We build cells around small collaborative arms, and customers now want one arm to serve two tools without an operator.
We need an automatic tool changer kit: a half for the arm, a half for each of two tools, and a parking tray for each tool.

1. Volume is 300 kits a year.
2. The arm's own motion must do the whole change. There is no power, air or signal to spare for the changer. The arm can push with at most 250 N during a change.
3. The arm flange and the tools both follow ISO 9409-1-50-4-M6.
4. Tools weigh up to 20 kg, with their centre of gravity up to 100 mm off the flange axis. The coupled faces must stay shut under a straight pull of 1,875 N with the air on.
5. Six air lines at 6 bar pass through, with M5 fittings. Twelve 24 V lines of up to 1 A each pass through too, on our usual cable (12 x 0.14 mm², 6.3 mm across). The arm switches both off before a change.
6. A tool must return to within 0.05 mm, and the changer must last 1,000,000 changes.
7. A tool must not come loose if power or air fails, nor anywhere but at its parking place. An operator must see whether the changer is locked. It must not couple half a turn wrong.
8. Coupled, it may add 50 mm between flange and tool and 0.75 kg to the arm, and must stay within 70 mm of the flange axis.
9. Parking places stand side by side at 120 mm pitch, each held along one edge by M6 screws on the customer's stand.
10. Surroundings run from -30 to 120 °C.
11. The maker is a small precision machine shop. This volume justifies no moulds or dies, and assembly is by hand at a bench.

# The design

**1. Loads first**

- Pull: 1,875 N, plus an allowance of 350 N for air pressure and seals, makes 2,225 N that tries to part the faces.
- Moment: 20 kg x 9.81 x 0.1 m = 20 N m, either tilting the joint or twisting it about the flange axis.
- Drive: 250 N from the arm, in a straight line.

I set the clamp at 2,870 N, 1.29 times the parting load. The nearest edge of the face is 31.5 mm from the axis, so tipping the tool half off takes (2,870 - 350) x 31.5 mm = 79 N m.

**2. Let the parking tray work the lock**

The arm lowers its half onto a parked tool, then moves 9 mm deeper into a forked tray. A fixed pin in the tray holds a slider while the body moves past it, and that relative stroke closes the lock. The reverse move opens it.

**3. Two wedges in series**

One 20° wedge driven directly would need 2,870 x (tan(20° + 6.8°) + 0.12) = about 1,800 N at a friction of 0.12. That is seven times what the arm gives. So the slider carries two rollers along cams, and the cams push the wedges:

- about 45° to spread the jaws quickly
- about 15° to lift the tool half
- 5.4° to clamp, then a slight fall past the crest

Each jaw pushes back with 900 N, so clamping takes 2 x 900 x tan 5.4° = 170 N. Sliding friction brings that to an estimated 200 N.

The crest is passed at about 6.5 mm of stroke. The tray's tabs leave the tool's lips at 6.75 mm, so the tool cannot be lifted before the load itself holds the lock shut.

**4. Flat jaws, not balls**

Six 5 mm balls would fit the same height. Each would carry 480 N on a point, about 5,700 MPa, which dents hardened steel. Two flat jaws, 19.8 wide and 4.9 thick, reach 1.6 mm under the lip and spread the load along an arc.

The 9.2 mm rollers touch each other, so the jaws' thrust passes from rim to rim and their 3 mm pins only push them along. The rims meet over 2.2 mm, so their contact pressure is 0.418 x √(900 / 2.2 x 206,000 / 2.3) = about 2,500 MPa. That calls for 100Cr6 rollers at 61 HRC and O1 jaws at 58 HRC.

**5. A sprung spigot**

The jaws sit in a 31.3 mm spigot. Screwed down solid, the chain gives only an estimated 0.046 mm under full clamp, so a tool half 0.03 mm slack would lose about two thirds of the force.

I hang the spigot on six disc-spring stacks, one under each M2.5 screw head. Locking pulls it 0.09 mm off its seat. At an estimated 14 kN/mm, 0.03 mm then costs 420 N and leaves 2,450 N, still above 2,225 N. Each stack gives about 480 N. The 1.3 mm floor under each washer sees 480 / (π x 6.2 x 1.3) = 19 MPa in shear. Its bending around the screw hole is greater, and still to be worked out.

**6. Locating and twist**

Two pins 50 mm apart enter hardened bushes with 0.02 mm of play. Twist puts 20,000 / 50 = 400 N on each. Two round pins would jam on small spacing errors, so one is relieved to a diamond and takes about 0.05 mm. A 3 mm coding pin, set off centre, stops a half-turn error.

**7. Blocking and showing the lock**

A sprung brass pin rests on the slider. When the tray pin leaves the locked slider's eye, the brass pin drops 2.5 mm into it and blocks the slider. Its tail stands 2.5 mm proud when open and flush once locked and out of the tray. The tray pin lifts it again at the next parking.

**8. Parking tray**

The tray is a 5 mm plate, 118 x 99, with a 69 mm fork. Four screwed-in tabs carry the tool, so worn tabs can be replaced. The tool weighs 196 N and the arm can press down with 250 N, so I allow 550 N in all, 138 N a tab if they share it evenly. Bending at the rear tabs' pockets is then about 200 MPa, against a yield of about 500 MPa. Fatigue at the pockets' sharp corners isn't covered by that. A loaded tray sags an estimated 0.6 mm at the tool's axis. The jaws' 45° lead catches a tool hanging 0.75 mm low.

I allow 300 N on the tray pin, for worn lubricant. At 4 mm above the plate that bends its 4.97 mm seat to 300 x 4 / 12 = 100 MPa.

**9. Air and electricity**

- Six O-rings, 4 x 1.5 in FKM, sit in dovetails so that they stay put when the halves part. M5 ports open in the sides of both halves.
- Twelve spring contacts on the tool side press 0.8 mm onto recessed gold targets on the arm side. Contacts are rated 2 A.
- Boards sit in side modules. The customer solders the cores to twelve pads on each board, since the latching sockets that fit here bear only -25 to 85 °C. That makes changing a cable slower. Each lid clamps the cable in a split 6 mm hole, and the cores have 12 mm to fan out.

**10. Making it**

| Family | Material and process | What that asks of the shape |
|---|---|---|
| Robot and tool bodies, trays, tabs | 7075-T6, milled and anodised | corner radii for cutters, fits masked |
| Module housings, lids | 6061-T6, milled and anodised | open pockets |
| Spigot | 420, turned then milled, window hardened | rounded pocket floor, top ground to suit |
| Slider | 420, milled, hardened, ground | two flat faces |
| Jaws | O1, milled, hardened, ground | wedges on both faces, so one piece serves both sides |
| Carrier | 42CrMo4, milled | through-vents behind its pressed pins |
| Lock sleeve | 42CrMo4, turned, lip hardened | slip fit, bonded against a shoulder |
| Guide pins, bushes, rollers, tray pins | 420 (rollers 100Cr6), turned and hardened | all but the tray pins ground in one holding |
| Safety pin, centring ring; safety plate | brass, turned; 304, laser-cut | plain steps, 0.9 mm wall on the ring; flat blank |

Bought: disc springs, ball plungers, dowels, O-rings, contact blocks, screws, washers and nuts. The safety spring is coiled from 304 wire, and the contact boards are etched from FR4.

**11. Assembly and service**

1. Press the cam pins into the carrier. Put a roller in each jaw, the jaws into the spigot, then the carrier and the clocking dowel. Cams and wedges get MoS2 paste.
2. Fit the plunger, coding pin and guide pins to the robot body. Lay in the slider, then the spigot.
3. From above, fit washers, spring stacks and screws, then the carrier's M4 screw.
4. Add the safety pin, spring, plate and seals.
5. Lock onto a master tool half in a pull rig and set the spigot screws by force. Then fix the centring ring in the robot body's recess with two spots of thread lock, clear of the springs.
6. Bond the sleeves into the tool bodies, press in bushes and plungers, and bolt on the modules.
7. Screw tabs and pin to each tray.

Seals change from the coupling face. With the arm half off its flange, the springs can be reset from above. Renewing the paste means taking the spigot out; its screws pass through the centring ring. Only new disc springs need the ring pulled first.

**12. Check against the brief**

| Target | Verdict |
|---|---|
| 300 a year, no moulds or dies | met: every made piece is cut, coiled or etched |
| Arm's motion only | met: 9 mm of travel against the tray's fixed pin works the lock; its force is judged below |
| 250 N push | to be tested: about 200 N on the slider with fresh paste, plus the drag of a heavy tool on the tabs and the prop. That drag may take 50 N, which 196 N reaches at a friction of 0.26, and dry anodised tabs can exceed it. They need a low-friction facing, or the cam a slope under 5.4°. Missed with worn paste (friction 0.16) on a tight tool half, at an estimated 270 N |
| ISO 9409-1-50-4-M6 | met. Arm side: bolts and dowel fit. The arm's 31.5 mm recess faces another recess, so a ring 31.47 mm across stands 5 mm deep in ours and 3 mm in the arm's. It centres within 0.08 mm, where the bolts' play alone would leave 0.2 mm. Tool side: recess, dowel and bolt circle fit, and four M6 threads, 12 mm deep, take the tool's screws. Plain holes would leave the threads to the tool |
| 20 kg, 100 mm off axis | met on the arm by calculation, 79 N m against 20 N m. Missed in the tray: a centre of gravity outside the tabs tips the tool by up to 1.8 mm in 30, so the stand needs a prop. Without it, a weight 100 mm ahead puts 196 x 115 / 30 = 750 N on two tabs, 375 N each against the 138 N allowed |
| 1,875 N, air on | to be tested: clamp 2,870 N against 2,225 N |
| Air and twelve lines | met in number and rating, 2 A and 30 V a contact against 1 A and 24 V; leaks to be tested |
| 0.05 mm return | to be tested; pin play is 0.02 mm |
| 1,000,000 changes | to be tested; the nested disc springs work near their fatigue limit. Their stress range from 0.085 mm (open) to 0.175 mm (locked) must be worked out first, as must fatigue in the tray's pockets and the floor under the springs |
| Safe, visible, one way round | met by the lock: the load holds it past the crest, the brass pin's 2.5 mm drop blocks and shows it, and the coding pin stands 4 mm out with no hole half a turn away. Missed for hands at the fork, which are safe only with the scanner |
| 50 mm added | met, 41.5 mm |
| 0.75 kg on the arm | to be weighed: 0.25 + 0.24 + 2 x 0.04 = 0.57 kg |
| Within 70 mm of the axis | met, 59 mm at the module's corner |
| 120 mm pitch, M6 along one edge | met, tray 99 mm wide |
| -30 to 120 °C | to be tested, with the customer's cable. The cores are soldered, since sockets would stop 120 - 85 = 35 °C short. Tin-silver-copper solder melts at 217 °C, 97 °C above the need |

The change program raises the arm's force limit to 250 N for the tray stroke alone, and the paste is renewed on schedule. The schedule is still open: a wear test must set it so that the push never passes 250 N. At 250 N the tool half can crush a hand against the fork, and a fixed guard would leave a hand the same way in as the arm. So the cell needs a safety scanner that stops the arm when someone comes within reach of the trays.

The model that follows has neither the scanner nor the prop. The scanner's field has to be worked out from the arm's stopping distance in each cell. The prop's place and height have to be worked out from each tool's shape and centre of gravity, and it must let the tool slide 9 mm. Release waits for both, since people could be hurt, for the tests at -30 and 120 °C, and for the other tests and open points in the table.

design.py (build123d, millimetres) builds the pieces and their assembly, and ends with product, the parts list, where each made piece names the folder of its shop programs. Its other words: bodies: what moves as one, the first standing still; joins: how the copies of a body hold; joints: a tree, each at 0 in the pose drawn; stops: copies that meet at the end of a range; followers: pushed along until they touch; springs: their two ends; order: each copy with the way it comes from, and how far; show: about six seconds of the product at work; part_of: the larger machine; yearly: how many are made in a year; spec: the ratings, loads, sizes and flows of such a product; tools: tool points with their payload; tolerances: datums, sizes and fits that matter, by piece. Part 1 of 2:

FILE: design.py
"""Passive automatic tool changer, size 63: one robot half, two tool halves, two parking trays, three contact modules.

The changer's frame: Z is the flange axis, zero at the coupling face; X runs along the fork, toward the module.
"""
from math import atan2, cos, degrees, radians, sin, tan

from build123d import *


PITCH = {2: 0.4, 2.5: 0.45, 3: 0.5, 4: 0.7, 5: 0.8, 6: 1}  # ISO 261 coarse threads
DRILL_POINT = 140
EDGE = 0.3  # broken edges and hole mouths
SIDES = (1, -1)
BELOW, ABOVE = (Align.CENTER, Align.CENTER, Align.MAX), (Align.CENTER, Align.CENTER, Align.MIN)
REAM_SHORT, DOWEL_PRESS = 0.5, 0.025  # a reamer stops short of the floor; dowels sit tight

# Both mounting faces: ISO 9409-1-50-4-M6
BOLT_CIRCLE = 50
BOLTS = [(BOLT_CIRCLE / 2 * cos(radians(a)), BOLT_CIRCLE / 2 * sin(radians(a))) for a in (45, 135, 225, 315)]
BOLT_HOLE, BOLT_HEAD, BOLT_HEAD_DEPTH = 6.4, 10.4, 6.4  # the robot body's
BOLT_THREAD = 12  # the tool body's, M6
PILOT, PILOT_DEPTH = 31.5, 5
RING_PLAY, RING_BORE, RING_OUT = 0.03, 29.6, 3  # it centres the robot body on the arm; the spigot screws' heads pass through it
DOWEL, DOWEL_DEPTH, DOWEL_AT = 6, 7, (BOLT_CIRCLE / 2, 0)

# Common to both halves
WIDTH, CORNER_D, BEVEL = 63, 75, 2.5
GUIDES = [(0, side * BOLT_CIRCLE / 2) for side in SIDES]
CODE_AT = (-28, -15.5)
AIR_NEAR, AIR_FAR = 9, 24
AIR = [(x, side * y) for side in SIDES for x, y in ((AIR_NEAR, AIR_FAR), (-AIR_NEAR, AIR_FAR), (-AIR_FAR, AIR_NEAR))]
PORT, ROBOT_PORT_THREAD, TOOL_PORT_THREAD, AIR_PAST = 5, 6, 5, 0.8  # M5 pneumatic ports
MOUNT_Y, MOUNT_Z, MOUNT_THREAD = 13.2, 7.8, 8.5  # the module's two M3 screws
STROKE = 9

# Robot body
ROBOT_H, NOSE, NOSE_R, NOSE_CENTRE, ROBOT_EDGE = 14, -42, 39.5, -8, 0.5
ROBOT_PORT_Z, ROBOT_AIR = 8.5, 2.5
SEAL_BORE, SEAL_CORD, SEAL_SEAT, SEAL_DEPTH, SEAL_DOVETAIL = 4, 1.5, 6.5, 1.15, 76  # O-ring 4 x 1.5, squeezed by 23%
SEAL_FLOOR = SEAL_SEAT + 2 * SEAL_DEPTH / tan(radians(SEAL_DOVETAIL))  # the undercut keeps the ring when the halves part
SENSOR_HOLES = [(x, side * y) for side in SIDES for x, y in ((-28.3, 23.4), (-36, 15.5))]
SENSOR_THREAD = 4
CODE_D, CODE_L, CODE_DEPTH, CODE_VENT = 3, 10, 6, 2
TRACK_W, TRACK_H, TRACK_END, TRACK_R = 9, 5, 17, 3.1
PIN_WAY_W, PIN_WAY_H = 6, 0.5
SCREW_SLOT, SCREW_SUNK = 8, 0.4
SPIGOT_CIRCLE = 25
SPIGOT_SCREWS = [(SPIGOT_CIRCLE / 2 * cos(radians(a)), side * SPIGOT_CIRCLE / 2 * sin(radians(a))) for side in SIDES for a in (52, 90, 128)]
SPIGOT_SCREW_HOLE, STACK_BORE, STACK_FLOOR = 2.9, 6.2, 3.3

# The clamp: the spigot hangs on six stacks of disc springs, one under each screw head. As the jaws wedge under the sleeve's lip
# they pull it LIFT off its seat, and the springs clamp the two faces harder than the rated pull, the seals and the air part them.
# Only an overload opens the faces, by BACK_OFF, and sets the stacks solid
DISC_D, DISC_BORE, DISC_T, DISC_CONE, STACK_WASHER, LIFT = 6, 3.2, 0.3, 0.15, 0.5, 0.09
STACK_NESTS, NEST_DISCS = 2, 5  # two nests of discs in series, rim to rim; they stay preloaded with the lock open
STACK_SOLID = STACK_NESTS * NEST_DISCS * DISC_T
STACK_FREE = STACK_SOLID + STACK_NESTS * DISC_CONE
# The setting, new or worn: locked on a master tool half in a pull rig, the screws are run down solid and backed alike until the stacks hold CLAMP.
BACK_OFF = 0.125  # the travel that this leaves in the stacks
STACK_Z, STACK_FITTED = STACK_FLOOR + STACK_WASHER, STACK_SOLID + BACK_OFF + LIFT
SPIGOT_SCREW_Z = STACK_Z + STACK_FITTED

# Spigot, slider, carrier and jaws
SPIGOT_D, SPIGOT_L, SPIGOT_TIP_R = 31.3, 15, 2
SPIGOT_SEAT, SPIGOT_SEAT_H, SPIGOT_SEAT_PLAY = 31, 2, 0.03
CLOCK_AT, CLOCK_D, CLOCK_L, CLOCK_DEPTH, CLOCK_PLAY = (-11.8, 6.9), 2, 6, 3.5, 0.05  # a dowel lines the spigot up with the track
CLOCK_ROOM = CLOCK_L - CLOCK_DEPTH + 0.5
SPIGOT_THREAD, BED_W, BED_Z = 5.5, 9.4, 0.87
WINDOW_W, WINDOW_H, WINDOW_R, WINDOW_TOP = 20, 5, 2.05, -5
SLIDER_W, SLIDER_H, SLIDER_Z, SLIDER_NOSE, SLIDER_TAIL, SLIDER_BEVEL = 8.88, 4, 0.9, -50, 7, 0.5
EYE_X, EYE_D, EYE_MOUTH, EYE_LEAD = -46, 5.4, 0.6, 0.8  # the lower lead-in also clears the tray pin's collar
CARRIER_X, CARRIER_W, CARRIER_R, CARRIER_TOP, CARRIER_BOTTOM = (-7.7, 3.5), 15.3, 2.5, 1.9, -4.7
CARRIER_PLAY, POCKET_R, POCKET_FLOOR_R = 0.06, 2.2, 0.5
CAM_PIN_X, CAM_PIN_Y = -STROKE / 2, 4.6
CAM_PIN_D, CAM_PIN_L, CAM_PIN_DEPTH, CAM_PIN_PRESS, CAM_PIN_VENT = 3, 10, 5.3, 0.015, 2
# The two rollers float on their pins and roll on each other, so the jaws' thrust passes from rim to rim and the pins only push them along.
ROLLER_D, ROLLER_W, ROLLER_EDGE, ROLLER_BORE, HUB_D, HUB_EDGE = 2 * CAM_PIN_Y, 2.4, 0.1, 3.1, 5, 0.2
JAW_R, JAW_W, JAW_PLAY, JAW_EDGE_R = 15.4, WINDOW_W - 0.2, 0.1, 2
JAW_ROOT, TONGUE_T, TONGUE_R, HUB_RELIEF = (-0.5, -3.3), 1.1, 0.2, 0.1  # one jaw's tongue lies under the rollers' rims, the other's over them
JAW_STROKE, CAM_PLAY, CAM_BLENDS, OVERRUN = 2.05, 0.2, (5.2, 6.5, 10), 0.3  # cam, rollers and wedges run in MoS2 paste
CAM_KNEE, CAM_SHOULDER, CAM_CREST = 1.3, 3.2, 6.1  # the slider's travel at each bend of the cam
KNEE_SPREAD, SHOULDER_SPREAD, OVER_CENTRE = 1.3, 1.8, 0.025  # the jaw's travel there
RAMP_R, RAMP_ANGLE = 15.5, 20  # the wedge takes hold 0.27 before the faces meet, once the seals touch
LEAD_DEPTH, LEAD_ANGLE = 1, 45  # ahead of it, the lead catches a tool half that a loaded tray lets hang 0.75 low
JAW_H, JAW_OUT = WINDOW_H - JAW_PLAY, JAW_STROKE - CAM_PLAY / 2
WINDOW_Z, JAW_Z = WINDOW_TOP - WINDOW_H / 2, WINDOW_TOP - WINDOW_H + JAW_H / 2  # the jaws lie on the window's floor
DETENT_X, DIMPLE_DEPTH, DIMPLE_ANGLE = -21, 1, 120

# Safety pin
SAFETY_X, SAFETY_DROP = EYE_X + STROKE, 2.5
SAFETY_STEM, SAFETY_NOSE, SAFETY_NOSE_L, SAFETY_FLANGE, SAFETY_FLANGE_H, SAFETY_PLAY = 3, 5, 3.8, 6, 0.7, 0.2
PLATE_L, PLATE_W, PLATE_T, PLATE_R, PLATE_PLAY, PLATE_SCREW_Y, PLATE_THREAD = 7.8, 18, 1.5, 2, 0.2, 6, 4.3
SAFETY_L = ROBOT_H + SAFETY_DROP - SLIDER_Z - SLIDER_H  # flush with the plate when it has dropped
SPRING_WIRE, SPRING_D, SPRING_COILS, SPRING_FREE = 0.35, 4.5, 4, 9
SPRING_SEAT = SLIDER_Z + SLIDER_H + SAFETY_NOSE_L + SAFETY_FLANGE_H
SPRING_FITTED = ROBOT_H - PLATE_T - SPRING_SEAT
SAFETY_ROOM = SPRING_FITTED + SAFETY_FLANGE_H + SAFETY_DROP  # its floor stops the flange

# Guide pins and bushes
GUIDE_D, GUIDE_PLAY, GUIDE_L, GUIDE_LAND, GUIDE_TIP = 5, 0.02, 8.5, 2.8, 2.1
DIAMOND_LAND, DIAMOND_W = 1, 4.4  # the second pin is relieved, and takes 0.05 of error in the pins' spacing
GUIDE_SEAT, GUIDE_SEAT_L, GUIDE_PRESS, GUIDE_THREAD, GUIDE_LEAD, GUIDE_SUNK = 7, 7.8, 0.025, 5.2, 0.6, 0.2
M4_HEAD, GUIDE_SCREW_Z, M4_CLEAR = 7.5, 9.7, 4.5
BUSH_COLLAR, BUSH_COLLAR_H, BUSH_MOUTH, BUSH_SUNK = 8, 1.8, 0.8, 0.1
BUSH_D, BUSH_L, BUSH_PRESS, BUSH_RELIEF = 7, 6.5, 0.035, 4
BUSH_BORE = GUIDE_D + 0.012  # it closes to the pins' 5 when the bush is pressed in

# Tool body
TOOL_H, FLANGE_H, FLATS, BORE_MOUTH = 27.5, 15.5, 58, 2
TOOL_AIR, TOOL_PORT_AT, TOOL_PORT_Z, TOOL_CODE, TOOL_CODE_DEPTH = 3.3, 8, -22, 3.6, 5
TOOL_PASSAGES = AIR + [(AIR_FAR, side * AIR_NEAR) for side in SIDES]
TABS = (-15, 15)
RAIL, SLOT_H, LIP, SLOT_END, LIP_END, CHANNEL_END, SLOT_R, LIP_R, SLOT_EDGE = 2, 5, 1.5, -4.25, 3, 13.5, 1.6, 0.6, 0.25
PLUNGER_Z = -RAIL - SLOT_H / 2
PLUNGER_D, PLUNGER_L, PLUNGER_FLANGE, PLUNGER_FLANGE_H, BALL_D, BALL_OUT = 4, 5, 4.6, 0.9, 3, 0.9  # GN 614, size 4
PLUNGER_PRESS, PLUNGER_SINK, PLUNGER_HOLE = 0.04, 4.7, 5.25  # its thin case is made over size
SLEEVE_D, SLEEVE_PLAY, SLEEVE_TOP, SLEEVE_SUNK, SLEEVE_LEAD = 38, 0.03, -4, 0.1, 0.5  # a bonded slip fit, which leaves the body unstressed
SLEEVE_NECK, SLEEVE_NECK_Z = 37.8, -12  # the hardened end stands clear of the seat
GROOVE_D, GROOVE_R, GROOVE_BOTTOM, SLEEVE_RELIEF = 36.2, 0.5, -11, 32.2  # the relief lets the spigot enter a tilted tool half
SLEEVE_FLOOR, SLEEVE_RECESS, SLEEVE_DRAIN = -SPIGOT_L - 0.5, 6.1, 6

# Contact modules
MODULE_X, MODULE_L, MODULE_W, MODULE_R, MODULE_GAP = 46.5, 21, 38, 4.5, 0.3
ROBOT_MODULE_H, TOOL_MODULE_H = ROBOT_H - MODULE_GAP, 13.2
EAR_Y, EAR_Z, EAR_R = 10, 4.2, 1.6
MOUNT_HOLE, MOUNT_HEAD, MOUNT_HEAD_DEPTH = 3.2, 6, 3.2
CABLE_D, CABLE_MOUTH = 6, 0.6  # the lid clamps a cable of 12 x 0.14 mm2, 6.3 across, in the outer half of this split hole
LID_T, LID_EDGE, LID_POCKET = 5, 0.5, 3.5
LID_SCREWS = [(x * 5.5, y * 14.4) for x in SIDES for y in SIDES]
M2_CLEAR, LID_SCREW_HEAD, LID_SCREW_DEPTH, LID_THREAD = 2.3, 4.4, 2.3, 3.1
BLOCK_L, BLOCK_W, BLOCK_H, BLOCK_R, BLOCK_PLAY = 7, 17.4, 6, 1.5, 0.1
CONTACT_PITCH, CONTACT_D, CONTACT_BARREL, CONTACT_OUT, CONTACT_STEP, CONTACT_IN, CONTACT_TRAVEL = 2.54, 1.1, 1.6, 3, 1, 3, 1.4
CONTACTS = [(row * CONTACT_PITCH / 2, (k - 2.5) * CONTACT_PITCH) for k in range(6) for row in SIDES]
TARGET_D, TARGET_Z, TARGET_OUT = 1.8, 1.6, 0.3  # the targets press the spring contacts in by 0.8
BOARD_L, BOARD_W, BOARD_T, BOARD_R, BOARD_PLAY, BOARD_HOLE = 18.2, 18, 1.6, 2.4, 0.2, 2.2
BOARD_SCREW_X, BOARD_SCREW_Y, BOARD_THREAD = 6.7, 5, 4.1  # both at the cable's end, so that a board fits one way only
RELIEF_L, RELIEF_DEPTH = 9.8, 0.4  # keeps the housing off the board's tracks
ROBOT_CABLE, TOOL_CABLE = SIDES  # the side on which each module's cable leaves

# Tray: its origin lies on its top face, on the axis of a parked tool half
TRAY_X, TRAY_W, TRAY_T, TRAY_R, TRAY_TIP_R = (-93.5, 24.5), 99, 5, 4, 3
FORK_W, FORK_ROOT, FORK_R, FORK_CORNER = 69, -41.5, 40, 6
TRAY_HOLES_X, TRAY_BOLTS, TRAY_BOLT_D, TRAY_DOWELS, TRAY_DOWEL_D = -79, 54, 6.6, 80, 5.8  # for M6 screws, and dowels reamed in with the stand
INSERT_W, INSERT_BACK, INSERT_T, INSERT_R, INSERT_PLAY, INSERT_FACE, INSERT_LIP = 14, 10, 2, 3, 0.15, -2, 1.7
INSERT_SCREWS, M3_CLEAR = [(side * 3.75, 5.75) for side in SIDES], 3.2
TAB_W, TAB_H, TAB_TOP, TAB_TIP, TAB_R, NOTCH_D, NOTCH_DEPTH = 7.5, 3.2, -0.8, -5, 1.2, 4, 0.35
TRAY_PIN_D, TRAY_PIN_H, TRAY_PIN_LEAD, COLLAR_D, COLLAR_H = 5, 6, 0.5, 6.2, 2
STUD_SEAT, STUD_SEAT_L, STUD_SEAT_PLAY, STUD_L, STUD_TIP = 5, 3.4, 0.03, 9.4, 3

# ISO 7046 and ISO 14581 countersunk screws: the head's diameter for each thread
SUNK_HEAD, SINK_OVER = {2: 3.8, 3: 5.6}, 0.4


# ---------------------------------------------------------------- features that repeat

def facing(point, normal):
    """The place of a hole's mouth on a face with that outward normal."""
    return Plane(origin=point, z_dir=normal).location


def cut_hole(*steps, mouth=EDGE, point=False):
    """Cuts a stepped hole, (diameter, depth) by (diameter, depth), along -Z at the current locations."""
    outline, top = [(0, 0)], 0
    if mouth:
        outline, top = outline + [(steps[0][0] / 2 + mouth, 0)], mouth
    for d, depth in steps:
        outline, top = outline + [(d / 2, -top), (d / 2, -depth)], depth
    outline.append((0, -top - point * steps[-1][0] / 2 / tan(radians(DRILL_POINT / 2))))
    with BuildPart(mode=Mode.PRIVATE) as cutter:
        with BuildSketch(Plane.XZ):
            Polygon(*outline, align=None)
        revolve(axis=Axis.Z)
    add(cutter.part, mode=Mode.SUBTRACT)


def core_depth(m, thread):
    """How deep the core of a blind thread is drilled."""
    return thread + 1.6 * PITCH[m]


def tap_hole(m, thread, mouth=0.2):
    cut_hole((m, thread), (m - PITCH[m], core_depth(m, thread)), mouth=mouth, point=True)


def rounded_outline(*corners):
    """A sketch through corners (x, y), or (x, y, radius)."""
    with BuildSketch(mode=Mode.PRIVATE) as outline:
        Polygon(*[c[:2] for c in corners], align=None)
        for x, y, r in (c for c in corners if len(c) == 3):
            fillet(outline.vertices().sort_by_distance((x, y, 0))[0], r)
    return outline.sketch


def rounded_box(x0, x1, width, r0, r1):
    """A sketch from x0 to x1, centred in y, with corners r0 at x0 and r1 at x1."""
    y = width / 2
    return rounded_outline(*[c if c[2] else c[:2] for c in ((x0, -y, r0), (x1, -y, r1), (x1, y, r1), (x0, y, r0))])


def top_edges(builder):
    return builder.faces().sort_by(Axis.Z)[-1].outer_wire().edges()


def bottom_edges(builder):
    return builder.faces().sort_by(Axis.Z)[0].outer_wire().edges()


def ramp_drop(r):
    """How far the locking wedge has fallen at radius r."""
    return (r - RAMP_R) * tan(radians(RAMP_ANGLE))


# ---------------------------------------------------------------- robot half

def robot_outline():
    with BuildSketch(mode=Mode.PRIVATE) as outline:
        Circle(CORNER_D / 2)
        with Locations((NOSE_CENTRE, 0)):
            Circle(NOSE_R)
        add(rounded_box(NOSE, WIDTH / 2, WIDTH, 0, 0), mode=Mode.INTERSECT)
    return outline.sketch


def screw_slot():
    with BuildSketch(mode=Mode.PRIVATE) as slot:
        SlotCenterPoint((STROKE / 2, 0), (STROKE, 0), SCREW_SLOT)
    return slot.sketch


def plate_pocket():
    x, r = PLATE_L / 2 + PLATE_PLAY, PLATE_R + PLATE_PLAY
    return rounded_box(SAFETY_X - x, SAFETY_X + x, PLATE_W + 2 * PLATE_PLAY, r, r)


def make_robot_body():
    with BuildPart() as body:
        extrude(rounded_box(NOSE, WIDTH / 2, WIDTH, 0, 0), ROBOT_H)
        chamfer(top_edges(body), ROBOT_EDGE)
        with BuildPart(mode=Mode.INTERSECT):  # round, bevelled corners
            for x, r in ((0, CORNER_D / 2), (NOSE_CENTRE, NOSE_R)):
                with BuildSketch(Plane.XZ):
                    Polygon((x, 0), (x + r, 0), (x + r, ROBOT_H - BEVEL), (x + r - BEVEL, ROBOT_H), (x, ROBOT_H), align=None)
                revolve(axis=Axis((x, 0, 0), (0, 0, 1)))
        # arm side: ISO 9409-1-50-4-M6
        with Locations((0, 0, ROBOT_H)):
            cut_hole((PILOT, PILOT_DEPTH), mouth=ROBOT_EDGE)
            with Locations(DOWEL_AT):
                cut_hole((DOWEL, DOWEL_DEPTH), point=True)
            with Locations(BOLTS):
                cut_hole((BOLT_HOLE, ROBOT_H))
            with Locations(GUIDES):
                cut_hole((M4_HEAD, ROBOT_H - GUIDE_SCREW_Z), (M4_CLEAR, ROBOT_H))
            with Locations(SENSOR_HOLES):
                tap_hole(2.5, SENSOR_THREAD)
            with Locations(CODE_AT):
                cut_hole((CODE_VENT, ROBOT_H), mouth=0.2)
        # the recess floor: spigot screws and the driving screw's slot
        floor = ROBOT_H - PILOT_DEPTH
        with Locations((0, 0, floor)), Locations(SPIGOT_SCREWS):
            cut_hole((STACK_BORE, floor - STACK_FLOOR), (SPIGOT_SCREW_HOLE, floor), mouth=0)
        extrude(Plane.XY.offset(TRACK_H) * screw_slot(), floor - TRACK_H, mode=Mode.SUBTRACT)
        chamfer(body.edges(Select.LAST).filter_by_position(Axis.Z, floor, floor), EDGE)
        # the safety pin's bore, under its plate
        seat = ROBOT_H - PLATE_T
        extrude(Plane.XY.offset(seat) * plate_pocket(), PLATE_T, mode=Mode.SUBTRACT)
        with Locations((SAFETY_X, 0, seat)):
            cut_hole((SAFETY_FLANGE + SAFETY_PLAY, SAFETY_ROOM), (SAFETY_NOSE + SAFETY_PLAY, seat), mouth=0)
            with Locations([(0, side * PLATE_SCREW_Y) for side in SIDES]):
                tap_hole(2, PLATE_THREAD)
        # coupling side
        extrude(rounded_box(NOSE - 1, TRACK_END, TRACK_W, 0, TRACK_R), TRACK_H, mode=Mode.SUBTRACT)
        for holes, steps, mouth in (
            ([(0, 0)], [(SPIGOT_SEAT, SPIGOT_SEAT_H)], EDGE),
            (BOLTS, [(BOLT_HEAD, BOLT_HEAD_DEPTH)], 0),
            (GUIDES, [(GUIDE_SEAT, GUIDE_SEAT_L)], EDGE),
            (AIR, [(ROBOT_AIR, ROBOT_PORT_Z + AIR_PAST)], 0),
            ([CODE_AT], [(CODE_D - DOWEL_PRESS, CODE_DEPTH + REAM_SHORT)], EDGE),
        ):
            with Locations([facing((x, y, 0), (0, 0, -1)) for x, y in holes]):
                cut_hole(*steps, mouth=mouth)
        with Locations(facing((*CLOCK_AT, SPIGOT_SEAT_H), (0, 0, -1))):
            cut_hole((CLOCK_D + CLOCK_PLAY, CLOCK_ROOM), mouth=0, point=True)
        with Locations(AIR):
            Cone(SEAL_SEAT / 2, SEAL_FLOOR / 2, SEAL_DEPTH, align=ABOVE, mode=Mode.SUBTRACT)
        with BuildSketch(Plane.XY.offset(TRACK_H)):  # head room for the tray pin
            SlotCenterPoint((NOSE, 0), (SAFETY_X, 0), PIN_WAY_W)
        extrude(amount=PIN_WAY_H, mode=Mode.SUBTRACT)
        with Locations(facing((DETENT_X, 0, TRACK_H), (0, 0, -1))):
            cut_hole((PLUNGER_SINK, PLUNGER_FLANGE_H), (PLUNGER_D, PLUNGER_HOLE), mouth=0)
        # air ports in the flanks; the two at the nose are drilled on to their seals
        for x, y in AIR:
            side = 1 if y > 0 else -1
            with Locations(facing((x, side * WIDTH / 2, ROBOT_PORT_Z), (0, side, 0))):
                tap_hole(PORT, ROBOT_PORT_THREAD)
                if x == -AIR_FAR:
                    cut_hole((ROBOT_AIR, WIDTH / 2 - AIR_NEAR + AIR_PAST), mouth=0, point=True)
        with Locations([facing((WIDTH / 2, side * MOUNT_Y, MOUNT_Z), (1, 0, 0)) for side in SIDES]):
            tap_hole(3, MOUNT_THREAD)
    return body.part


def carrier_pocket():
    """Its two ends are the stops of the lock."""
    return rounded_box(CARRIER_X[0], CARRIER_X[1] + STROKE, CARRIER_W + 2 * CARRIER_PLAY, POCKET_R, POCKET_R)


def jaw_window():
    """In x and z."""
    with BuildSketch(mode=Mode.PRIVATE) as window:
        with Locations((0, WINDOW_Z)):
            RectangleRounded(WINDOW_W, WINDOW_H, WINDOW_R)
    return window.sketch


def make_spigot():
    r, seat = SPIGOT_D / 2, (SPIGOT_SEAT - SPIGOT_SEAT_PLAY) / 2
    with BuildPart() as spigot:
        with BuildSketch(Plane.XZ):
            add(rounded_outline((0, -SPIGOT_L), (r, -SPIGOT_L, SPIGOT_TIP_R), (r, -0.5), (seat, -0.2),
                                (seat, SPIGOT_SEAT_H - EDGE), (seat - EDGE, SPIGOT_SEAT_H), (0, SPIGOT_SEAT_H)))
        revolve(axis=Axis.Z)
        extrude(Plane.XZ * jaw_window(), r, both=True, mode=Mode.SUBTRACT)
        with BuildSketch(Plane.XY.offset(BED_Z)):  # the slider's bed
            Rectangle(SPIGOT_D, BED_W)
        extrude(amount=SPIGOT_SEAT_H, mode=Mode.SUBTRACT)
        with BuildPart(mode=Mode.SUBTRACT) as pocket:  # its floor is rounded for the quench
            extrude(Plane.XY.offset(WINDOW_Z) * carrier_pocket(), SPIGOT_SEAT_H - WINDOW_Z)
            fillet(bottom_edges(pocket), POCKET_FLOOR_R)
        with Locations((0, 0, SPIGOT_SEAT_H)):
            with Locations(SPIGOT_SCREWS):
                cut_hole((2.5, SPIGOT_THREAD), (2.5 - PITCH[2.5], SPIGOT_SEAT_H - WINDOW_Z), mouth=0.2)
            with Locations(CLOCK_AT):
                cut_hole((CLOCK_D, CLOCK_DEPTH + REAM_SHORT), mouth=0.2, point=True)
    return spigot.part


def slider_outline():
    with BuildSketch(mode=Mode.PRIVATE) as outline:
        add(rounded_box(SLIDER_NOSE, SLIDER_TAIL, SLIDER_W, 0, TRACK_R))
        chamfer(outline.vertices().group_by(Axis.X)[0], SLIDER_BEVEL)
    return outline.sketch


def make_slider():
    with BuildPart() as slider:
        extrude(slider_outline(), SLIDER_H)
        chamfer(top_edges(slider) + bottom_edges(slider), EDGE)
        with Locations((EYE_X, 0, SLIDER_H)):
            cut_hole((EYE_D, SLIDER_H), mouth=EYE_MOUTH)
        with Locations(facing((EYE_X, 0, 0), (0, 0, -1))):  # lead-in for the tray pin
            cut_hole((EYE_D, SLIDER_H), mouth=EYE_LEAD)
        with Locations((0, 0, SLIDER_H)):
            cut_hole((M4_HEAD, SCREW_SUNK), (M4_CLEAR, SLIDER_H), mouth=0)
            with Locations((DETENT_X, 0), (DETENT_X - STROKE, 0)):  # dimples for open and locked
                Cone(0, DIMPLE_DEPTH * tan(radians(DIMPLE_ANGLE / 2)), DIMPLE_DEPTH, align=BELOW, mode=Mode.SUBTRACT)
        # the notch that takes the carrier
        extrude(rounded_box(CARRIER_X[0] - CARRIER_PLAY, CARRIER_X[1] + CARRIER_PLAY, CARRIER_W, 0, 0), CARRIER_TOP - SLIDER_Z, mode=Mode.SUBTRACT)
    return slider.part


def carrier_outline():
    return rounded_box(*CARRIER_X, CARRIER_W, CARRIER_R, CARRIER_R)


def make_carrier():
    """Takes the slider's stroke to the two cam rollers"""
    height = CARRIER_TOP - CARRIER_BOTTOM
    with BuildPart() as carrier:
        extrude(carrier_outline(), height)
        chamfer(top_edges(carrier) + bottom_edges(carrier), EDGE)
        with Locations((0, 0, height)):
            cut_hole((4, height), mouth=0.2)
        with Locations([facing((CAM_PIN_X, side * CAM_PIN_Y, 0), (0, 0, -1)) for side in SIDES]):
            cut_hole((CAM_PIN_D - CAM_PIN_PRESS, CAM_PIN_DEPTH + REAM_SHORT), (CAM_PIN_VENT, height))
    return carrier.part


def make_cam_roller():
    """Its rim spreads a jaw; a hub, in the slot of the jaw's tongue, draws it back"""
    with BuildPart() as roller:
        Cylinder(ROLLER_D / 2, ROLLER_W)
        chamfer(top_edges(roller) + bottom_edges(roller), ROLLER_EDGE)
        Cylinder(HUB_D / 2, JAW_H)
        chamfer(top_edges(roller) + bottom_edges(roller), HUB_EDGE)
        with Locations([facing((0, 0, side * JAW_H / 2), (0, 0, side)) for side in SIDES]):
            cut_hole((ROLLER_BORE, JAW_H))
    return roller.part


def jaw_outline():
    x = JAW_W / 2
    with BuildSketch(mode=Mode.PRIVATE) as outline:
        Circle(JAW_R)
        Polygon((-x, JAW_ROOT[0]), (x, JAW_ROOT[1]), (x, JAW_R + 1), (-x, JAW_R + 1), align=None, mode=Mode.INTERSECT)
    return outline.sketch


# The roller's path on the jaw: a steep run that spreads the jaw, an easier one that lifts the tool half, a slow one that clamps, and a fall
# past the crest, so that the load holds the slider shut before the tray's tabs leave their lips at 6.75.
CAM_LINE = [(CAM_PIN_X + travel, CAM_PIN_Y - spread) for travel, spread in (
    (-OVERRUN, -OVERRUN * KNEE_SPREAD / CAM_KNEE), (CAM_KNEE, KNEE_SPREAD), (CAM_SHOULDER, SHOULDER_SPREAD),
    (CAM_CREST, JAW_STROKE + OVER_CENTRE), (STROKE + OVERRUN, JAW_STROKE))]


def cam_step():
    """What is milled away above the tongue; its wall, a roller's radius outside the path, is the cam."""
    reach, back = (ROLLER_D + CAM_PLAY) / 2, 2 * JAW_ROOT[1]
    slopes = [0, *[atan2(y1 - y0, x1 - x0) for (x0, y0), (x1, y1) in zip(CAM_LINE, CAM_LINE[1:])]]
    radii = [reach, *[blend - reach for blend in CAM_BLENDS]]
    wall = [(x - reach * sin((a + b) / 2) / cos((a - b) / 2), y + reach * cos((a + b) / 2) / cos((a - b) / 2), r)
            for (x, y), a, b, r in zip(CAM_LINE, slopes, slopes[1:], radii)]
    end = wall[-1][1] + (JAW_R - wall[-1][0]) * tan(slopes[-1])
    return rounded_outline((-JAW_R, back), (JAW_R, back), (JAW_R, end), *reversed(wall), (-JAW_R, wall[0][1]))


def hub_slot():
    """Its outer side stands clear of the hub, which so takes none of the clamp."""
    with BuildSketch(mode=Mode.PRIVATE) as slot:
        with BuildLine():
            FilletPolyline(*[(x, y + HUB_RELIEF) for x, y in CAM_LINE], radius=CAM_BLENDS)
            offset(amount=(HUB_D + CAM_PLAY) / 2 + HUB_RELIEF)
        make_face()
    return slot.sketch


def make_jaw():
    """It has a wedge on both faces, so that one piece, turned over, serves both sides."""
    tip, face = JAW_R + JAW_STROKE + 0.5, JAW_H / 2
    lead = JAW_R - LEAD_DEPTH / tan(radians(LEAD_ANGLE))
    with BuildPart() as jaw:
        extrude(jaw_outline(), face, both=True)
        with BuildSketch(Plane.XZ):
            Polygon((0, -face), (lead, -face), (JAW_R, LEAD_DEPTH - face), (JAW_R, face - LEAD_DEPTH), (lead, face), (0, face), align=None)
        revolve(axis=Axis.Z, mode=Mode.INTERSECT)
        with BuildSketch(Plane.XZ):
            RectangleRounded(JAW_W, JAW_H, JAW_EDGE_R)
        extrude(amount=tip, both=True, mode=Mode.INTERSECT)
        with BuildSketch(Plane.XZ.offset(JAW_OUT)):  # the wedge faces, concentric with the bore when locked
            Polygon((RAMP_R, face), (tip, face - ramp_drop(tip)), (tip, face), align=None)
            mirror(about=Plane.XZ)
        revolve(axis=Axis((0, -JAW_OUT, 0), (0, 0, 1)), mode=Mode.SUBTRACT)
        with BuildPart(mode=Mode.SUBTRACT) as step:  # the wall's foot is as round as the rim allows, for the quench
            extrude(Plane.XY.offset(TONGUE_T - face) * cam_step(), JAW_H)
            fillet(bottom_edges(step), TONGUE_R)
        extrude(hub_slot(), JAW_H, both=True, mode=Mode.SUBTRACT)
    return jaw.part


def make_guide_pin():
    r, seat = (GUIDE_D - GUIDE_PLAY) / 2, (GUIDE_SEAT + GUIDE_PRESS) / 2
    with BuildPart() as pin:
        with BuildSketch(Plane.XZ):
            Polygon((0, -GUIDE_L), (GUIDE_TIP / 2, -GUIDE_L), (r, -GUIDE_LAND), (r, GUIDE_SUNK), (seat, GUIDE_SUNK),
                    (seat, GUIDE_SEAT_L - GUIDE_LEAD), (seat - GUIDE_LEAD, GUIDE_SEAT_L), (0, GUIDE_SEAT_L), align=None)
        revolve(axis=Axis.Z)
        with Locations((0, 0, GUIDE_SEAT_L)):
            tap_hole(4, GUIDE_THREAD)
    return pin.part


def diamond():
    """Four flats that leave two lands across the line between the pins."""
    land = ((GUIDE_D - GUIDE_PLAY) ** 2 - DIAMOND_LAND ** 2) ** 0.5 / 2
    x, y = land * DIAMOND_W / (DIAMOND_W - DIAMOND_LAND), DIAMOND_W / 2
    return rounded_outline((x, 0), (0, y), (-x, 0), (0, -y))


def make_diamond_pin():
    """The press tool holds it by its flats, square to the line between the pins"""
    with BuildPart() as pin:
        add(make_guide_pin())
        with BuildSketch(Plane.XY.offset(GUIDE_SUNK)):
            Circle(GUIDE_SEAT)
            add(diamond(), mode=Mode.SUBTRACT)
        extrude(amount=-GUIDE_SUNK - GUIDE_L, mode=Mode.SUBTRACT)
    return pin.part


def make_safety_pin():
    with BuildPart() as pin:
        with BuildSketch():
            Circle(SAFETY_STEM / 2)
        extrude(amount=SAFETY_L)
        with BuildSketch():
            Circle(SAFETY_NOSE / 2)
        extrude(amount=SAFETY_NOSE_L)
        with BuildSketch(Plane.XY.offset(SAFETY_NOSE_L)):
            Circle(SAFETY_FLANGE / 2)
        extrude(amount=SAFETY_FLANGE_H)
        chamfer(top_edges(pin) + bottom_edges(pin), EDGE)
    return pin.part


def make_safety_spring():
    with BuildPart() as spring:
        with BuildSketch():
            Circle(SPRING_D / 2)
            Circle(SPRING_D / 2 - SPRING_WIRE, mode=Mode.SUBTRACT)
        extrude(amount=SPRING_FITTED)
    return spring.part


def plate_outline():
    return rounded_box(-PLATE_L / 2, PLATE_L / 2, PLATE_W, PLATE_R, PLATE_R)


def make_safety_plate():
    with BuildPart() as plate:
        extrude(plate_outline(), -PLATE_T)
        cut_hole((SAFETY_STEM + SAFETY_PLAY, PLATE_T), mouth=0)
        with Locations([(0, side * PLATE_SCREW_Y) for side in SIDES]):
            cut_hole((M2_CLEAR, PLATE_T), mouth=(SUNK_HEAD[2] + SINK_OVER - M2_CLEAR) / 2)
    return plate.part


def make_centring_ring():
    """It stands in the robot body's recess and in the arm's"""
    height = PILOT_DEPTH + RING_OUT
    with BuildPart() as ring:
        Cylinder((PILOT - RING_PLAY) / 2, height, align=ABOVE)
        chamfer(top_edges(ring) + bottom_edges(ring), EDGE)
        with Locations((0, 0, height)):
            cut_hole((RING_BORE, height), mouth=0.2)
    return ring.part


# ---------------------------------------------------------------- tool half

def flank_pocket():
    """What is milled out of each flank, in x and z: two bayonet slots, open downward."""
    front, rear = TABS
    floor, under, far = -RAIL - SLOT_H, -RAIL - SLOT_H - LIP, CORNER_D / 2

    def hook(x):
        return [(x + LIP_END, under, LIP_R), (x + LIP_END, floor, LIP_R), (x + SLOT_END, floor, SLOT_R), (x + SLOT_END, -RAIL, SLOT_R)]

    return rounded_outline((-far, -TOOL_H), (-far, under), *hook(front), (front + CHANNEL_END, -RAIL, SLOT_R),
                           (front + CHANNEL_END, under, SLOT_R), *hook(rear), (far, -RAIL), (far, -TOOL_H))


def make_tool_body():
    r = CORNER_D / 2
    with BuildPart() as body:
        with BuildSketch(Plane.XZ):
            Polygon((0, 0), (r - EDGE, 0), (r, -EDGE), (r, BEVEL - FLANGE_H), (r - BEVEL, -FLANGE_H), (WIDTH / 2, -FLANGE_H),
                    (WIDTH / 2, -TOOL_H), (0, -TOOL_H), align=None)
        revolve(axis=Axis.Z)
        with BuildPart(mode=Mode.INTERSECT):  # the flats of flange and base
            Box(WIDTH, WIDTH, FLANGE_H, align=BELOW)
            Box(FLATS, FLATS, TOOL_H, align=BELOW)
        for side in SIDES:
            extrude(Plane.XZ.offset(-side * FLATS / 2) * flank_pocket(), WIDTH - FLATS, dir=(0, side, 0), mode=Mode.SUBTRACT)
            flank = body.faces().sort_by(Axis((0, 0, 0), (0, side, 0)))[-1]
            chamfer([edge for edge in flank.edges() if edge.center().Z <= -RAIL + 0.01 and abs(edge.center().X) < TABS[1] + LIP_END + 2], SLOT_EDGE)
        # coupling face
        cut_hole((PILOT, TOOL_H), mouth=BORE_MOUTH)
        with Locations(GUIDES):
            cut_hole((BUSH_COLLAR + 0.1, BUSH_SUNK + BUSH_COLLAR_H), (BUSH_D, BUSH_SUNK + BUSH_L + REAM_SHORT),
                     (BUSH_RELIEF, GUIDE_L + 0.5), mouth=0, point=True)
        with Locations(TOOL_PASSAGES):
            cut_hole((TOOL_AIR, AIR_PAST - TOOL_PORT_Z), point=True)
        with Locations(CODE_AT):
            cut_hole((TOOL_CODE, TOOL_CODE_DEPTH), point=True)
        # tool side: the sleeve's seat, and the dowel hole and threads of ISO 9409-1-50-4-M6
        with Locations(facing((0, 0, -TOOL_H), (0, 0, -1))):
            cut_hole((SLEEVE_D, TOOL_H + SLEEVE_TOP), mouth=SLEEVE_LEAD)
        with Locations(facing((*DOWEL_AT, -TOOL_H), (0, 0, -1))):
            cut_hole((DOWEL, DOWEL_DEPTH), mouth=0.2, point=True)
        with Locations([facing((x, y, -TOOL_H), (0, 0, -1)) for x, y in BOLTS]):
            tap_hole(6, BOLT_THREAD)
        # two air ports in each flat of the base
        for nx, ny in ((1, 0), (0, 1), (-1, 0), (0, -1)):
            mouths = [(nx * FLATS / 2 + ny * s * TOOL_PORT_AT, ny * FLATS / 2 + nx * s * TOOL_PORT_AT, TOOL_PORT_Z) for s in SIDES]
            with Locations([facing(mouth, (nx, ny, 0)) for mouth in mouths]):
                tap_hole(PORT, TOOL_PORT_THREAD)
        with Locations([facing((x, side * FLATS / 2, PLUNGER_Z), (0, side, 0)) for x in TABS for side in SIDES]):
            cut_hole((PLUNGER_SINK, PLUNGER_FLANGE_H), (PLUNGER_D, PLUNGER_HOLE), mouth=0)
        with Locations([facing((WIDTH / 2, side * MOUNT_Y, -MOUNT_Z), (1, 0, 0)) for side in SIDES]):
            tap_hole(3, MOUNT_THREAD)
    return body.part


def groove_flank(r):
    """The height of the sleeve's locking face at radius r: the locked jaws lie under it once the spigot is LIFT off its seat."""
    return JAW_Z + JAW_H / 2 - LIFT - ramp_drop(r)


def make_lock_sleeve():
    """The hard liner that the jaws lock under; its lower end is the 31.5 H7 recess of ISO 9409-1-50-4-M6"""
    r, neck, bore, groove, relief = (SLEEVE_D - SLEEVE_PLAY) / 2, SLEEVE_NECK / 2, PILOT / 2, GROOVE_D / 2, SLEEVE_RELIEF / 2
    bottom, recess = SLEEVE_SUNK - TOOL_H, SLEEVE_RECESS - TOOL_H
    with BuildPart() as sleeve:
        with BuildSketch(Plane.XZ):
            add(rounded_outline(
                (bore, SLEEVE_TOP), (neck - EDGE, SLEEVE_TOP), (neck, SLEEVE_TOP - EDGE), (neck, SLEEVE_NECK_Z + SLEEVE_LEAD), (r, SLEEVE_NECK_Z),
                (r, bottom + EDGE), (r - EDGE, bottom), (bore + SLEEVE_LEAD, bottom), (bore, bottom + SLEEVE_LEAD), (bore, recess),
                (SLEEVE_DRAIN / 2, recess), (SLEEVE_DRAIN / 2, SLEEVE_FLOOR), (relief, SLEEVE_FLOOR), (relief, GROOVE_BOTTOM),
                (groove, GROOVE_BOTTOM, GROOVE_R), (groove, groove_flank(groove), GROOVE_R), (bore, groove_flank(bore), EDGE)))
        revolve(axis=Axis.Z)
    return sleeve.part


def make_guide_bush():
    r = (BUSH_D + BUSH_PRESS) / 2
    with BuildPart() as bush:
        with BuildSketch(Plane.XZ):
            Polygon((0, 0), (BUSH_COLLAR / 2, 0), (BUSH_COLLAR / 2, -BUSH_COLLAR_H), (r, -BUSH_COLLAR_H), (r, EDGE - BUSH_L),
                    (r - EDGE, -BUSH_L), (0, -BUSH_L), align=None)
        revolve(axis=Axis.Z)
        cut_hole((BUSH_BORE, BUSH_L), mouth=BUSH_MOUTH)
    return bush.part


# ---------------------------------------------------------------- contact modules: Z leads away from the contact face

EAR_X = WIDTH / 2 - MODULE_X


def housing_face():
    return rounded_box(-MODULE_L / 2, MODULE_L / 2, MODULE_W, EAR_R, MODULE_R)


def housing_outline():
    """The back of a housing, with the two ears that bear on the changer."""
    x, y = MODULE_L / 2, MODULE_W / 2
    return rounded_outline((x, -y, MODULE_R), (x, y, MODULE_R), (EAR_X, y, EAR_R), (EAR_X, EAR_Y, 0.5), (-x, EAR_Y, EAR_R),
                           (-x, -EAR_Y, EAR_R), (EAR_X, -EAR_Y, 0.5), (EAR_X, -y, EAR_R))


def board_room():
    r = BOARD_R + BOARD_PLAY
    return rounded_box(-BOARD_L / 2 - BOARD_PLAY, BOARD_L / 2 + BOARD_PLAY, BOARD_W + 2 * BOARD_PLAY, r, r)


def board_relief():
    r = BOARD_R + BOARD_PLAY
    return rounded_box(-RELIEF_L / 2, RELIEF_L / 2, BOARD_W + 2 * BOARD_PLAY, r, r)


def board_screws(cable_side):
    return [(side * BOARD_SCREW_X, cable_side * BOARD_SCREW_Y) for side in SIDES]


def contact_window():
    r = BLOCK_R + BLOCK_PLAY
    return rounded_box(-BLOCK_L / 2 - BLOCK_PLAY, BLOCK_L / 2 + BLOCK_PLAY, BLOCK_W + 2 * BLOCK_PLAY, r, r)


def cut_cable_hole(z, side):
    with Locations(facing((0, side * MODULE_W / 2, z), (0, side, 0))):
        cut_hole((CABLE_D, (MODULE_W - BOARD_W) / 2 + 1), mouth=CABLE_MOUTH)


def make_housing(height, cable_side):
    with BuildPart() as housing:
        extrude(housing_face(), EAR_Z)
        chamfer(bottom_edges(housing), EDGE)
        extrude(Plane.XY.offset(EAR_Z) * housing_outline(), height - EAR_Z)
        extrude(Plane.XY.offset(BLOCK_H) * board_room(), height - BLOCK_H, mode=Mode.SUBTRACT)
        extrude(Plane.XY.offset(BLOCK_H) * board_relief(), -RELIEF_DEPTH, mode=Mode.SUBTRACT)
        extrude(contact_window(), BLOCK_H, mode=Mode.SUBTRACT)
        with Locations((0, 0, BLOCK_H)), Locations(board_screws(cable_side)):
            tap_hole(2, BOARD_THREAD, mouth=0)
        with Locations((0, 0, height)), Locations(LID_SCREWS):
            tap_hole(2, LID_THREAD)
        with Locations([facing((MODULE_L / 2, side * MOUNT_Y, MOUNT_Z - MODULE_GAP), (1, 0, 0)) for side in SIDES]):
            cut_hole((MOUNT_HEAD, MOUNT_HEAD_DEPTH), (MOUNT_HOLE, MODULE_L / 2 - EAR_X), mouth=0)
        cut_cable_hole(height, cable_side)
    return housing.part


def make_robot_housing():
    return make_housing(ROBOT_MODULE_H, ROBOT_CABLE)


def make_tool_housing():
    return make_housing(TOOL_MODULE_H, TOOL_CABLE)


def lid_outline():
    return rounded_box(-MODULE_L / 2, MODULE_L / 2, MODULE_W, MODULE_R, MODULE_R)


def make_module_lid():
    with BuildPart() as lid:
        extrude(lid_outline(), LID_T)
        chamfer(top_edges(lid), LID_EDGE)
        chamfer(bottom_edges(lid), EDGE)
        extrude(board_room(), LID_POCKET, mode=Mode.SUBTRACT)  # room for the cores
        with Locations((0, 0, LID_T)), Locations(LID_SCREWS):
            cut_hole((LID_SCREW_HEAD, LID_SCREW_DEPTH), (M2_CLEAR, LID_T))
        cut_cable_hole(0, 1)
    return lid.part

def make_board(cable_side):
    """A block of twelve contacts is soldered below it; twelve etched pads above, 12 or more from the cable's clamp, take the user's cores"""
    with BuildPart() as board:
        with BuildSketch():
            RectangleRounded(BOARD_L, BOARD_W, BOARD_R)
            with Locations(board_screws(cable_side)):
                Circle(BOARD_HOLE / 2, mode=Mode.SUBTRACT)
        extrude(amount=BOARD_T)
    return board.part


def make_pad_board():
    return make_board(ROBOT_CABLE)


def make_pin_board():
    return make_board(TOOL_CABLE)


# ---------------------------------------------------------------- tray

def fork_outline():
    """The opening follows the tool half at the far end of its stroke."""
    with BuildSketch(mode=Mode.PRIVATE) as fork:
        with Locations((-STROKE, 0)):
            Circle(FORK_R)
            Rectangle(2 * FORK_R, 2 * FORK_R, align=(Align.MIN, Align.CENTER))
        add(rounded_box(FORK_ROOT, FORK_R, FORK_W, 0, 0), mode=Mode.INTERSECT)
        fillet(fork.vertices().filter_by_position(Axis.X, FORK_ROOT - 1, -STROKE - 1), FORK_CORNER)
    return fork.sketch


def tray_outline():
    with BuildSketch(mode=Mode.PRIVATE) as outline:
        add(rounded_box(*TRAY_X, TRAY_W, TRAY_R, TRAY_R))
        add(fork_outline(), mode=Mode.SUBTRACT)
        fillet([outline.vertices().sort_by_distance((TRAY_X[1], side * FORK_W / 2, 0))[0] for side in SIDES], TRAY_TIP_R)
    return outline.sketch


INSERT_PLACES = [Location((x, side * FORK_W / 2, 0), (0, 0, 90 - side * 90)) for side in SIDES for x in TABS]


def insert_outline(face=INSERT_FACE):
    x = INSERT_W / 2
    return rounded_outline((-x, face), (x, face), (x, INSERT_BACK, INSERT_R), (-x, INSERT_BACK, INSERT_R))


def insert_pocket():
    """Open toward the fork."""
    x, y, r = INSERT_W / 2 + INSERT_PLAY, INSERT_BACK + INSERT_PLAY, INSERT_R + INSERT_PLAY
    return rounded_outline((-x, -4, r), (x, -4, r), (x, y, r), (-x, y, r))


def tab_outline():
    """In x and z."""
    with BuildSketch(mode=Mode.PRIVATE) as tab:
        with Locations((0, TAB_TOP - TAB_H / 2)):
            RectangleRounded(TAB_W, TAB_H, TAB_R)
    return tab.sketch


def make_tray():
    with BuildPart() as tray:
        extrude(tray_outline(), -TRAY_T)
        chamfer(top_edges(tray), EDGE)
        for place in INSERT_PLACES:
            extrude(place * insert_pocket(), -INSERT_T, mode=Mode.SUBTRACT)
            with Locations(place), Locations(INSERT_SCREWS):
                cut_hole((3, TRAY_T), mouth=0)
        for spacing, d in ((TRAY_BOLTS, TRAY_BOLT_D), (TRAY_DOWELS, TRAY_DOWEL_D)):
            with Locations([(TRAY_HOLES_X, side * spacing / 2) for side in SIDES]):
                cut_hole((d, TRAY_T))
        with Locations((EYE_X, 0)):
            cut_hole((STUD_SEAT, TRAY_T), mouth=0.2)
    return tray.part


def make_tab_insert():
    with BuildPart() as insert:
        extrude(insert_outline(), -INSERT_T)
        with Locations((0, INSERT_FACE, 0)):
            Box(INSERT_W, INSERT_LIP, TRAY_T, align=(Align.CENTER, Align.MIN, Align.MAX))
        chamfer(top_edges(insert), EDGE)
        extrude(Plane.XZ.offset(-INSERT_FACE) * tab_outline(), INSERT_FACE - TAB_TIP)
        chamfer(insert.faces().sort_by(Axis.Y)[0].edges(), EDGE)
        with Locations((0, TAB_TIP + NOTCH_DEPTH - NOTCH_D / 2, 0)):  # the notch that the plunger's ball drops into
            Cylinder(NOTCH_D / 2, TRAY_T, align=BELOW, mode=Mode.SUBTRACT)
        with Locations(INSERT_SCREWS):
            cut_hole((M3_CLEAR, INSERT_T), mouth=(SUNK_HEAD[3] + SINK_OVER - M3_CLEAR) / 2)
    return insert.part


def make_tray_pin():
    r, collar, seat = TRAY_PIN_D / 2, COLLAR_D / 2, (STUD_SEAT - STUD_SEAT_PLAY) / 2
    with BuildPart() as pin:
        with BuildSketch(Plane.XZ):
            Polygon((0, TRAY_PIN_H), (r - TRAY_PIN_LEAD, TRAY_PIN_H), (r, TRAY_PIN_H - TRAY_PIN_LEAD), (r, COLLAR_H), (collar - EDGE, COLLAR_H),
                    (collar, COLLAR_H - EDGE), (collar, 0), (seat, 0), (seat, seat - 2 - STUD_SEAT_L),
                    (2, -STUD_SEAT_L), (2, 0.5 - STUD_L), (STUD_TIP / 2, -STUD_L), (0, -STUD_L), align=None)
        revolve(axis=Axis.Z)
    return pin.part


# ---------------------------------------------------------------- bought parts

CAP_HEAD = {2: (3.8, 1.5), 3: (5.5, 2.5), 4: (7, 3)}  # ISO 4762: head and key


def make_cap_screw(m, length):
    head, key = CAP_HEAD[m]
    with BuildPart() as screw:
        Cylinder(head / 2, m, align=ABOVE)
        Cylinder(m / 2, length, align=BELOW)
        chamfer(top_edges(screw) + bottom_edges(screw), m / 10)
        with BuildSketch(Plane.XY.offset(m)):
            RegularPolygon(key / 2, 6, major_radius=False)
        extrude(amount=-0.55 * m, mode=Mode.SUBTRACT)
    return screw.part


def cut_cross_recess(m, top):
    with Locations((0, 0, top)):
        with BuildPart(mode=Mode.PRIVATE) as recess:
            Box(m, 0.2 * m, 0.5 * m, align=BELOW)
            Box(0.2 * m, m, 0.5 * m, align=BELOW)
            Cone(0.15 * m, 0.5 * m, 0.5 * m, align=BELOW, mode=Mode.INTERSECT)
        add(recess.part, mode=Mode.SUBTRACT)


def cut_lobed_recess(m, top):
    with BuildSketch(Plane.XY.offset(top), mode=Mode.PRIVATE) as recess:
        Circle(0.44 * m)
        with PolarLocations(0.48 * m, 6):
            Circle(0.17 * m, mode=Mode.SUBTRACT)
    extrude(recess.sketch, -0.3 * m, mode=Mode.SUBTRACT)


def make_sunk_screw(m, length, cut_recess):
    """Its origin is the middle of the head's top."""
    r = SUNK_HEAD[m] / 2
    with BuildPart() as screw:
        with BuildSketch(Plane.XZ):
            Polygon((0, 0), (r, 0), (r, -0.2), (m / 2, m / 2 - r - 0.2), (m / 2, m / 10 - length), (0.4 * m, -length), (0, -length), align=None)
        revolve(axis=Axis.Z)
        cut_recess(m, 0)
    return screw.part


def make_board_screw():
    """ISO 7045 M2 x 5"""
    with BuildPart() as screw:
        Cylinder(2, 1.6, align=ABOVE)
        fillet(top_edges(screw), 0.9)
        Cylinder(1, 5, align=BELOW)
        cut_cross_recess(2, 1.6)
    return screw.part


def make_spigot_screw():
    """ISO 14580 M2.5 x 8"""
    with BuildPart() as screw:
        Cylinder(2.25, 1.85, align=ABOVE)
        Cylinder(1.25, 8, align=BELOW)
        chamfer(top_edges(screw) + bottom_edges(screw), 0.25)
        cut_lobed_recess(2.5, 1.85)
    return screw.part


def make_dowel(d, length):
    with BuildPart() as dowel:
        Cylinder(d / 2, length, align=ABOVE)
        chamfer(top_edges(dowel) + bottom_edges(dowel), d / 10)
    return dowel.part


def make_washer(d, bore, thickness):
    """ISO 7089"""
    with BuildPart() as washer:
        Cylinder(d / 2, thickness, align=ABOVE)
        Hole(bore / 2)
    return washer.part


def make_spring_stack():
    inner, outer, nest, rise = DISC_BORE / 2, DISC_D / 2, NEST_DISCS * DISC_T, STACK_FITTED / STACK_NESTS
    with BuildPart() as stack:
        with BuildSketch(Plane.XZ):
            Polygon((inner, 0), (inner + DISC_T, 0), (outer, rise - nest), (outer, rise + nest), (inner + DISC_T, STACK_FITTED),
                    (inner, STACK_FITTED), (inner, STACK_FITTED - nest), (outer - DISC_T, rise), (inner, nest), align=None)
        revolve(axis=Axis.Z)
    return stack.part


def make_nut():
    """ISO 4032 M4"""
    with BuildPart() as nut:
        with BuildSketch():
            RegularPolygon(3.5, 6, major_radius=False)
        extrude(amount=3.2)
        with BuildSketch(Plane.XZ):
            Polygon((2, 0), (3.5, 0), (4.2, 0.5), (4.2, 2.7), (3.5, 3.2), (2, 3.2), align=None)
        revolve(axis=Axis.Z, mode=Mode.INTERSECT)
    return nut.part


def make_air_seal():
    with BuildPart() as seal:
        Torus((SEAL_BORE + SEAL_CORD) / 2, SEAL_CORD / 2)
    return seal.part


def make_plunger_case():
    with BuildPart() as case:
        Cylinder((PLUNGER_D + PLUNGER_PRESS) / 2, PLUNGER_L, align=BELOW)
        chamfer(bottom_edges(case), EDGE)
        Cylinder(PLUNGER_FLANGE / 2, PLUNGER_FLANGE_H, align=BELOW)
        cut_hole((BALL_D + 0.06, BALL_D), mouth=0)
    return case.part


def make_plunger_ball():
    with BuildPart() as ball:
        with Locations((0, 0, BALL_OUT - BALL_D / 2)):
            Sphere(BALL_D / 2)
    return ball.part


def make_contact_block():
    with BuildPart() as block:
        with BuildSketch():
            RectangleRounded(BLOCK_L, BLOCK_W, BLOCK_R)
        extrude(amount=BLOCK_H)
        with Locations(CONTACTS):
            Cylinder(CONTACT_BARREL / 2 + 0.03, CONTACT_IN + CONTACT_TRAVEL, align=ABOVE, mode=Mode.SUBTRACT)
    return block.part


def make_contact_pin():
    with BuildPart() as pin:
        Cylinder(CONTACT_D / 2, CONTACT_OUT, align=BELOW)
        fillet(bottom_edges(pin), 0.4)
        with Locations((0, 0, -CONTACT_STEP)):
            Cylinder(CONTACT_BARREL / 2, CONTACT_STEP + CONTACT_IN, align=ABOVE)
    return pin.part


def make_target_block():
    with BuildPart() as block:
        with BuildSketch(Plane.XY.offset(BLOCK_H)):
            RectangleRounded(BLOCK_L, BLOCK_W, BLOCK_R)
            with Locations(CONTACTS):
                Circle(TARGET_D / 2, mode=Mode.SUBTRACT)
        extrude(amount=TARGET_Z + TARGET_OUT - BLOCK_H)
    return block.part


def make_target_pin():
    with BuildPart() as pin:
        Cylinder(TARGET_D / 2, BLOCK_H - TARGET_Z, align=ABOVE)
    return pin.part


# ---------------------------------------------------------------- the kit, laid out on the bench

TRAY_TILT = degrees(atan2(STUD_L - TRAY_T, EYE_X - STUD_TIP / 2 - TRAY_X[0]))
TRAY_Z = -TRAY_X[0] * sin(radians(TRAY_TILT)) + TRAY_T * cos(radians(TRAY_TILT))
ROBOT = Location((-69.2, 106.1, SPIGOT_L), (0, 0, 117))
TOOLS = [Location((68.3, 91.6, TOOL_H), (0, 0, 29)), Location((17.6, 178.6, TOOL_H), (0, 0, 30))]
TRAYS = [Location((side * 67.2, 7.5, TRAY_Z), (0, 0, 90)) * Rot(0, -TRAY_TILT, 0) for side in SIDES]
FLIP = Rot(180, 0, 0)
ROBOT_MODULE = ROBOT * Pos(MODULE_X, 0, MODULE_GAP)
TOOL_MODULES = [tool * Pos(MODULE_X, 0, -MODULE_GAP) * FLIP for tool in TOOLS]
MODULES = [ROBOT_MODULE, *TOOL_MODULES]
LIDS = [ROBOT_MODULE * Pos(0, 0, ROBOT_MODULE_H), *[module * Pos(0, 0, TOOL_MODULE_H) * Rot(0, 0, 180) for module in TOOL_MODULES]]
PLUNGERS = [ROBOT * facing((DETENT_X, 0, TRACK_H), (0, 0, -1)),
            *[tool * facing((x, side * FLATS / 2, PLUNGER_Z), (0, side, 0)) for tool in TOOLS for side in SIDES for x in TABS]]
MOUNT_SEATS = [facing((MODULE_L / 2 - MOUNT_HEAD_DEPTH, side * MOUNT_Y, MOUNT_Z - MODULE_GAP), (1, 0, 0)) for side in SIDES]
CABLE_SIDES = [ROBOT_CABLE, TOOL_CABLE, TOOL_CABLE]
BOARD_SCREW_PLACES = [module * Pos(x, y, BLOCK_H + BOARD_T) for module, side in zip(MODULES, CABLE_SIDES) for x, y in board_screws(side)]
ROLLERS = [ROBOT * Pos(CAM_PIN_X, side * CAM_PIN_Y, JAW_Z) for side in SIDES]

if __name__ == "__main__":
    jaw, cam_pin, cam_roller, seal = make_jaw(), make_dowel(CAM_PIN_D, CAM_PIN_L), make_cam_roller(), make_air_seal()
    stack, stack_washer = make_spring_stack(), make_washer(6, 2.7, STACK_WASHER)
    tool_body, sleeve, bush = make_tool_body(), make_lock_sleeve(), make_guide_bush()
    plunger_case, plunger_ball = make_plunger_case(), make_plunger_ball()
    tool_housing, lid, pin_board, block, contact = make_tool_housing(), make_module_lid(), make_pin_board(), make_contact_block(), make_contact_pin()
    tray, insert, tray_pin, washer, nut = make_tray(), make_tab_insert(), make_tray_pin(), make_washer(9, 4.3, 0.8), make_nut()
    spigot_screw, guide_screw, module_screw, lid_screw = make_spigot_screw(), make_cap_screw(4, 6), make_cap_screw(3, 30), make_cap_screw(2, 5)
    plate_screw, insert_screw = make_sunk_screw(2, 5, cut_lobed_recess), make_sunk_screw(3, 5, cut_cross_recess)
    board_screw, target = make_board_screw(), make_target_pin()
    assembly = Compound(children=[
        ROBOT * make_robot_body(),  # Robot body-1
        ROBOT * make_spigot(),  # Spigot-1
        ROBOT * Pos(*CLOCK_AT, SPIGOT_SEAT_H - CLOCK_DEPTH) * make_dowel(CLOCK_D, CLOCK_L),  # Spigot dowel-1
        *[ROBOT * Pos(x, y, STACK_FLOOR) * stack_washer for x, y in SPIGOT_SCREWS],  # Stack washer
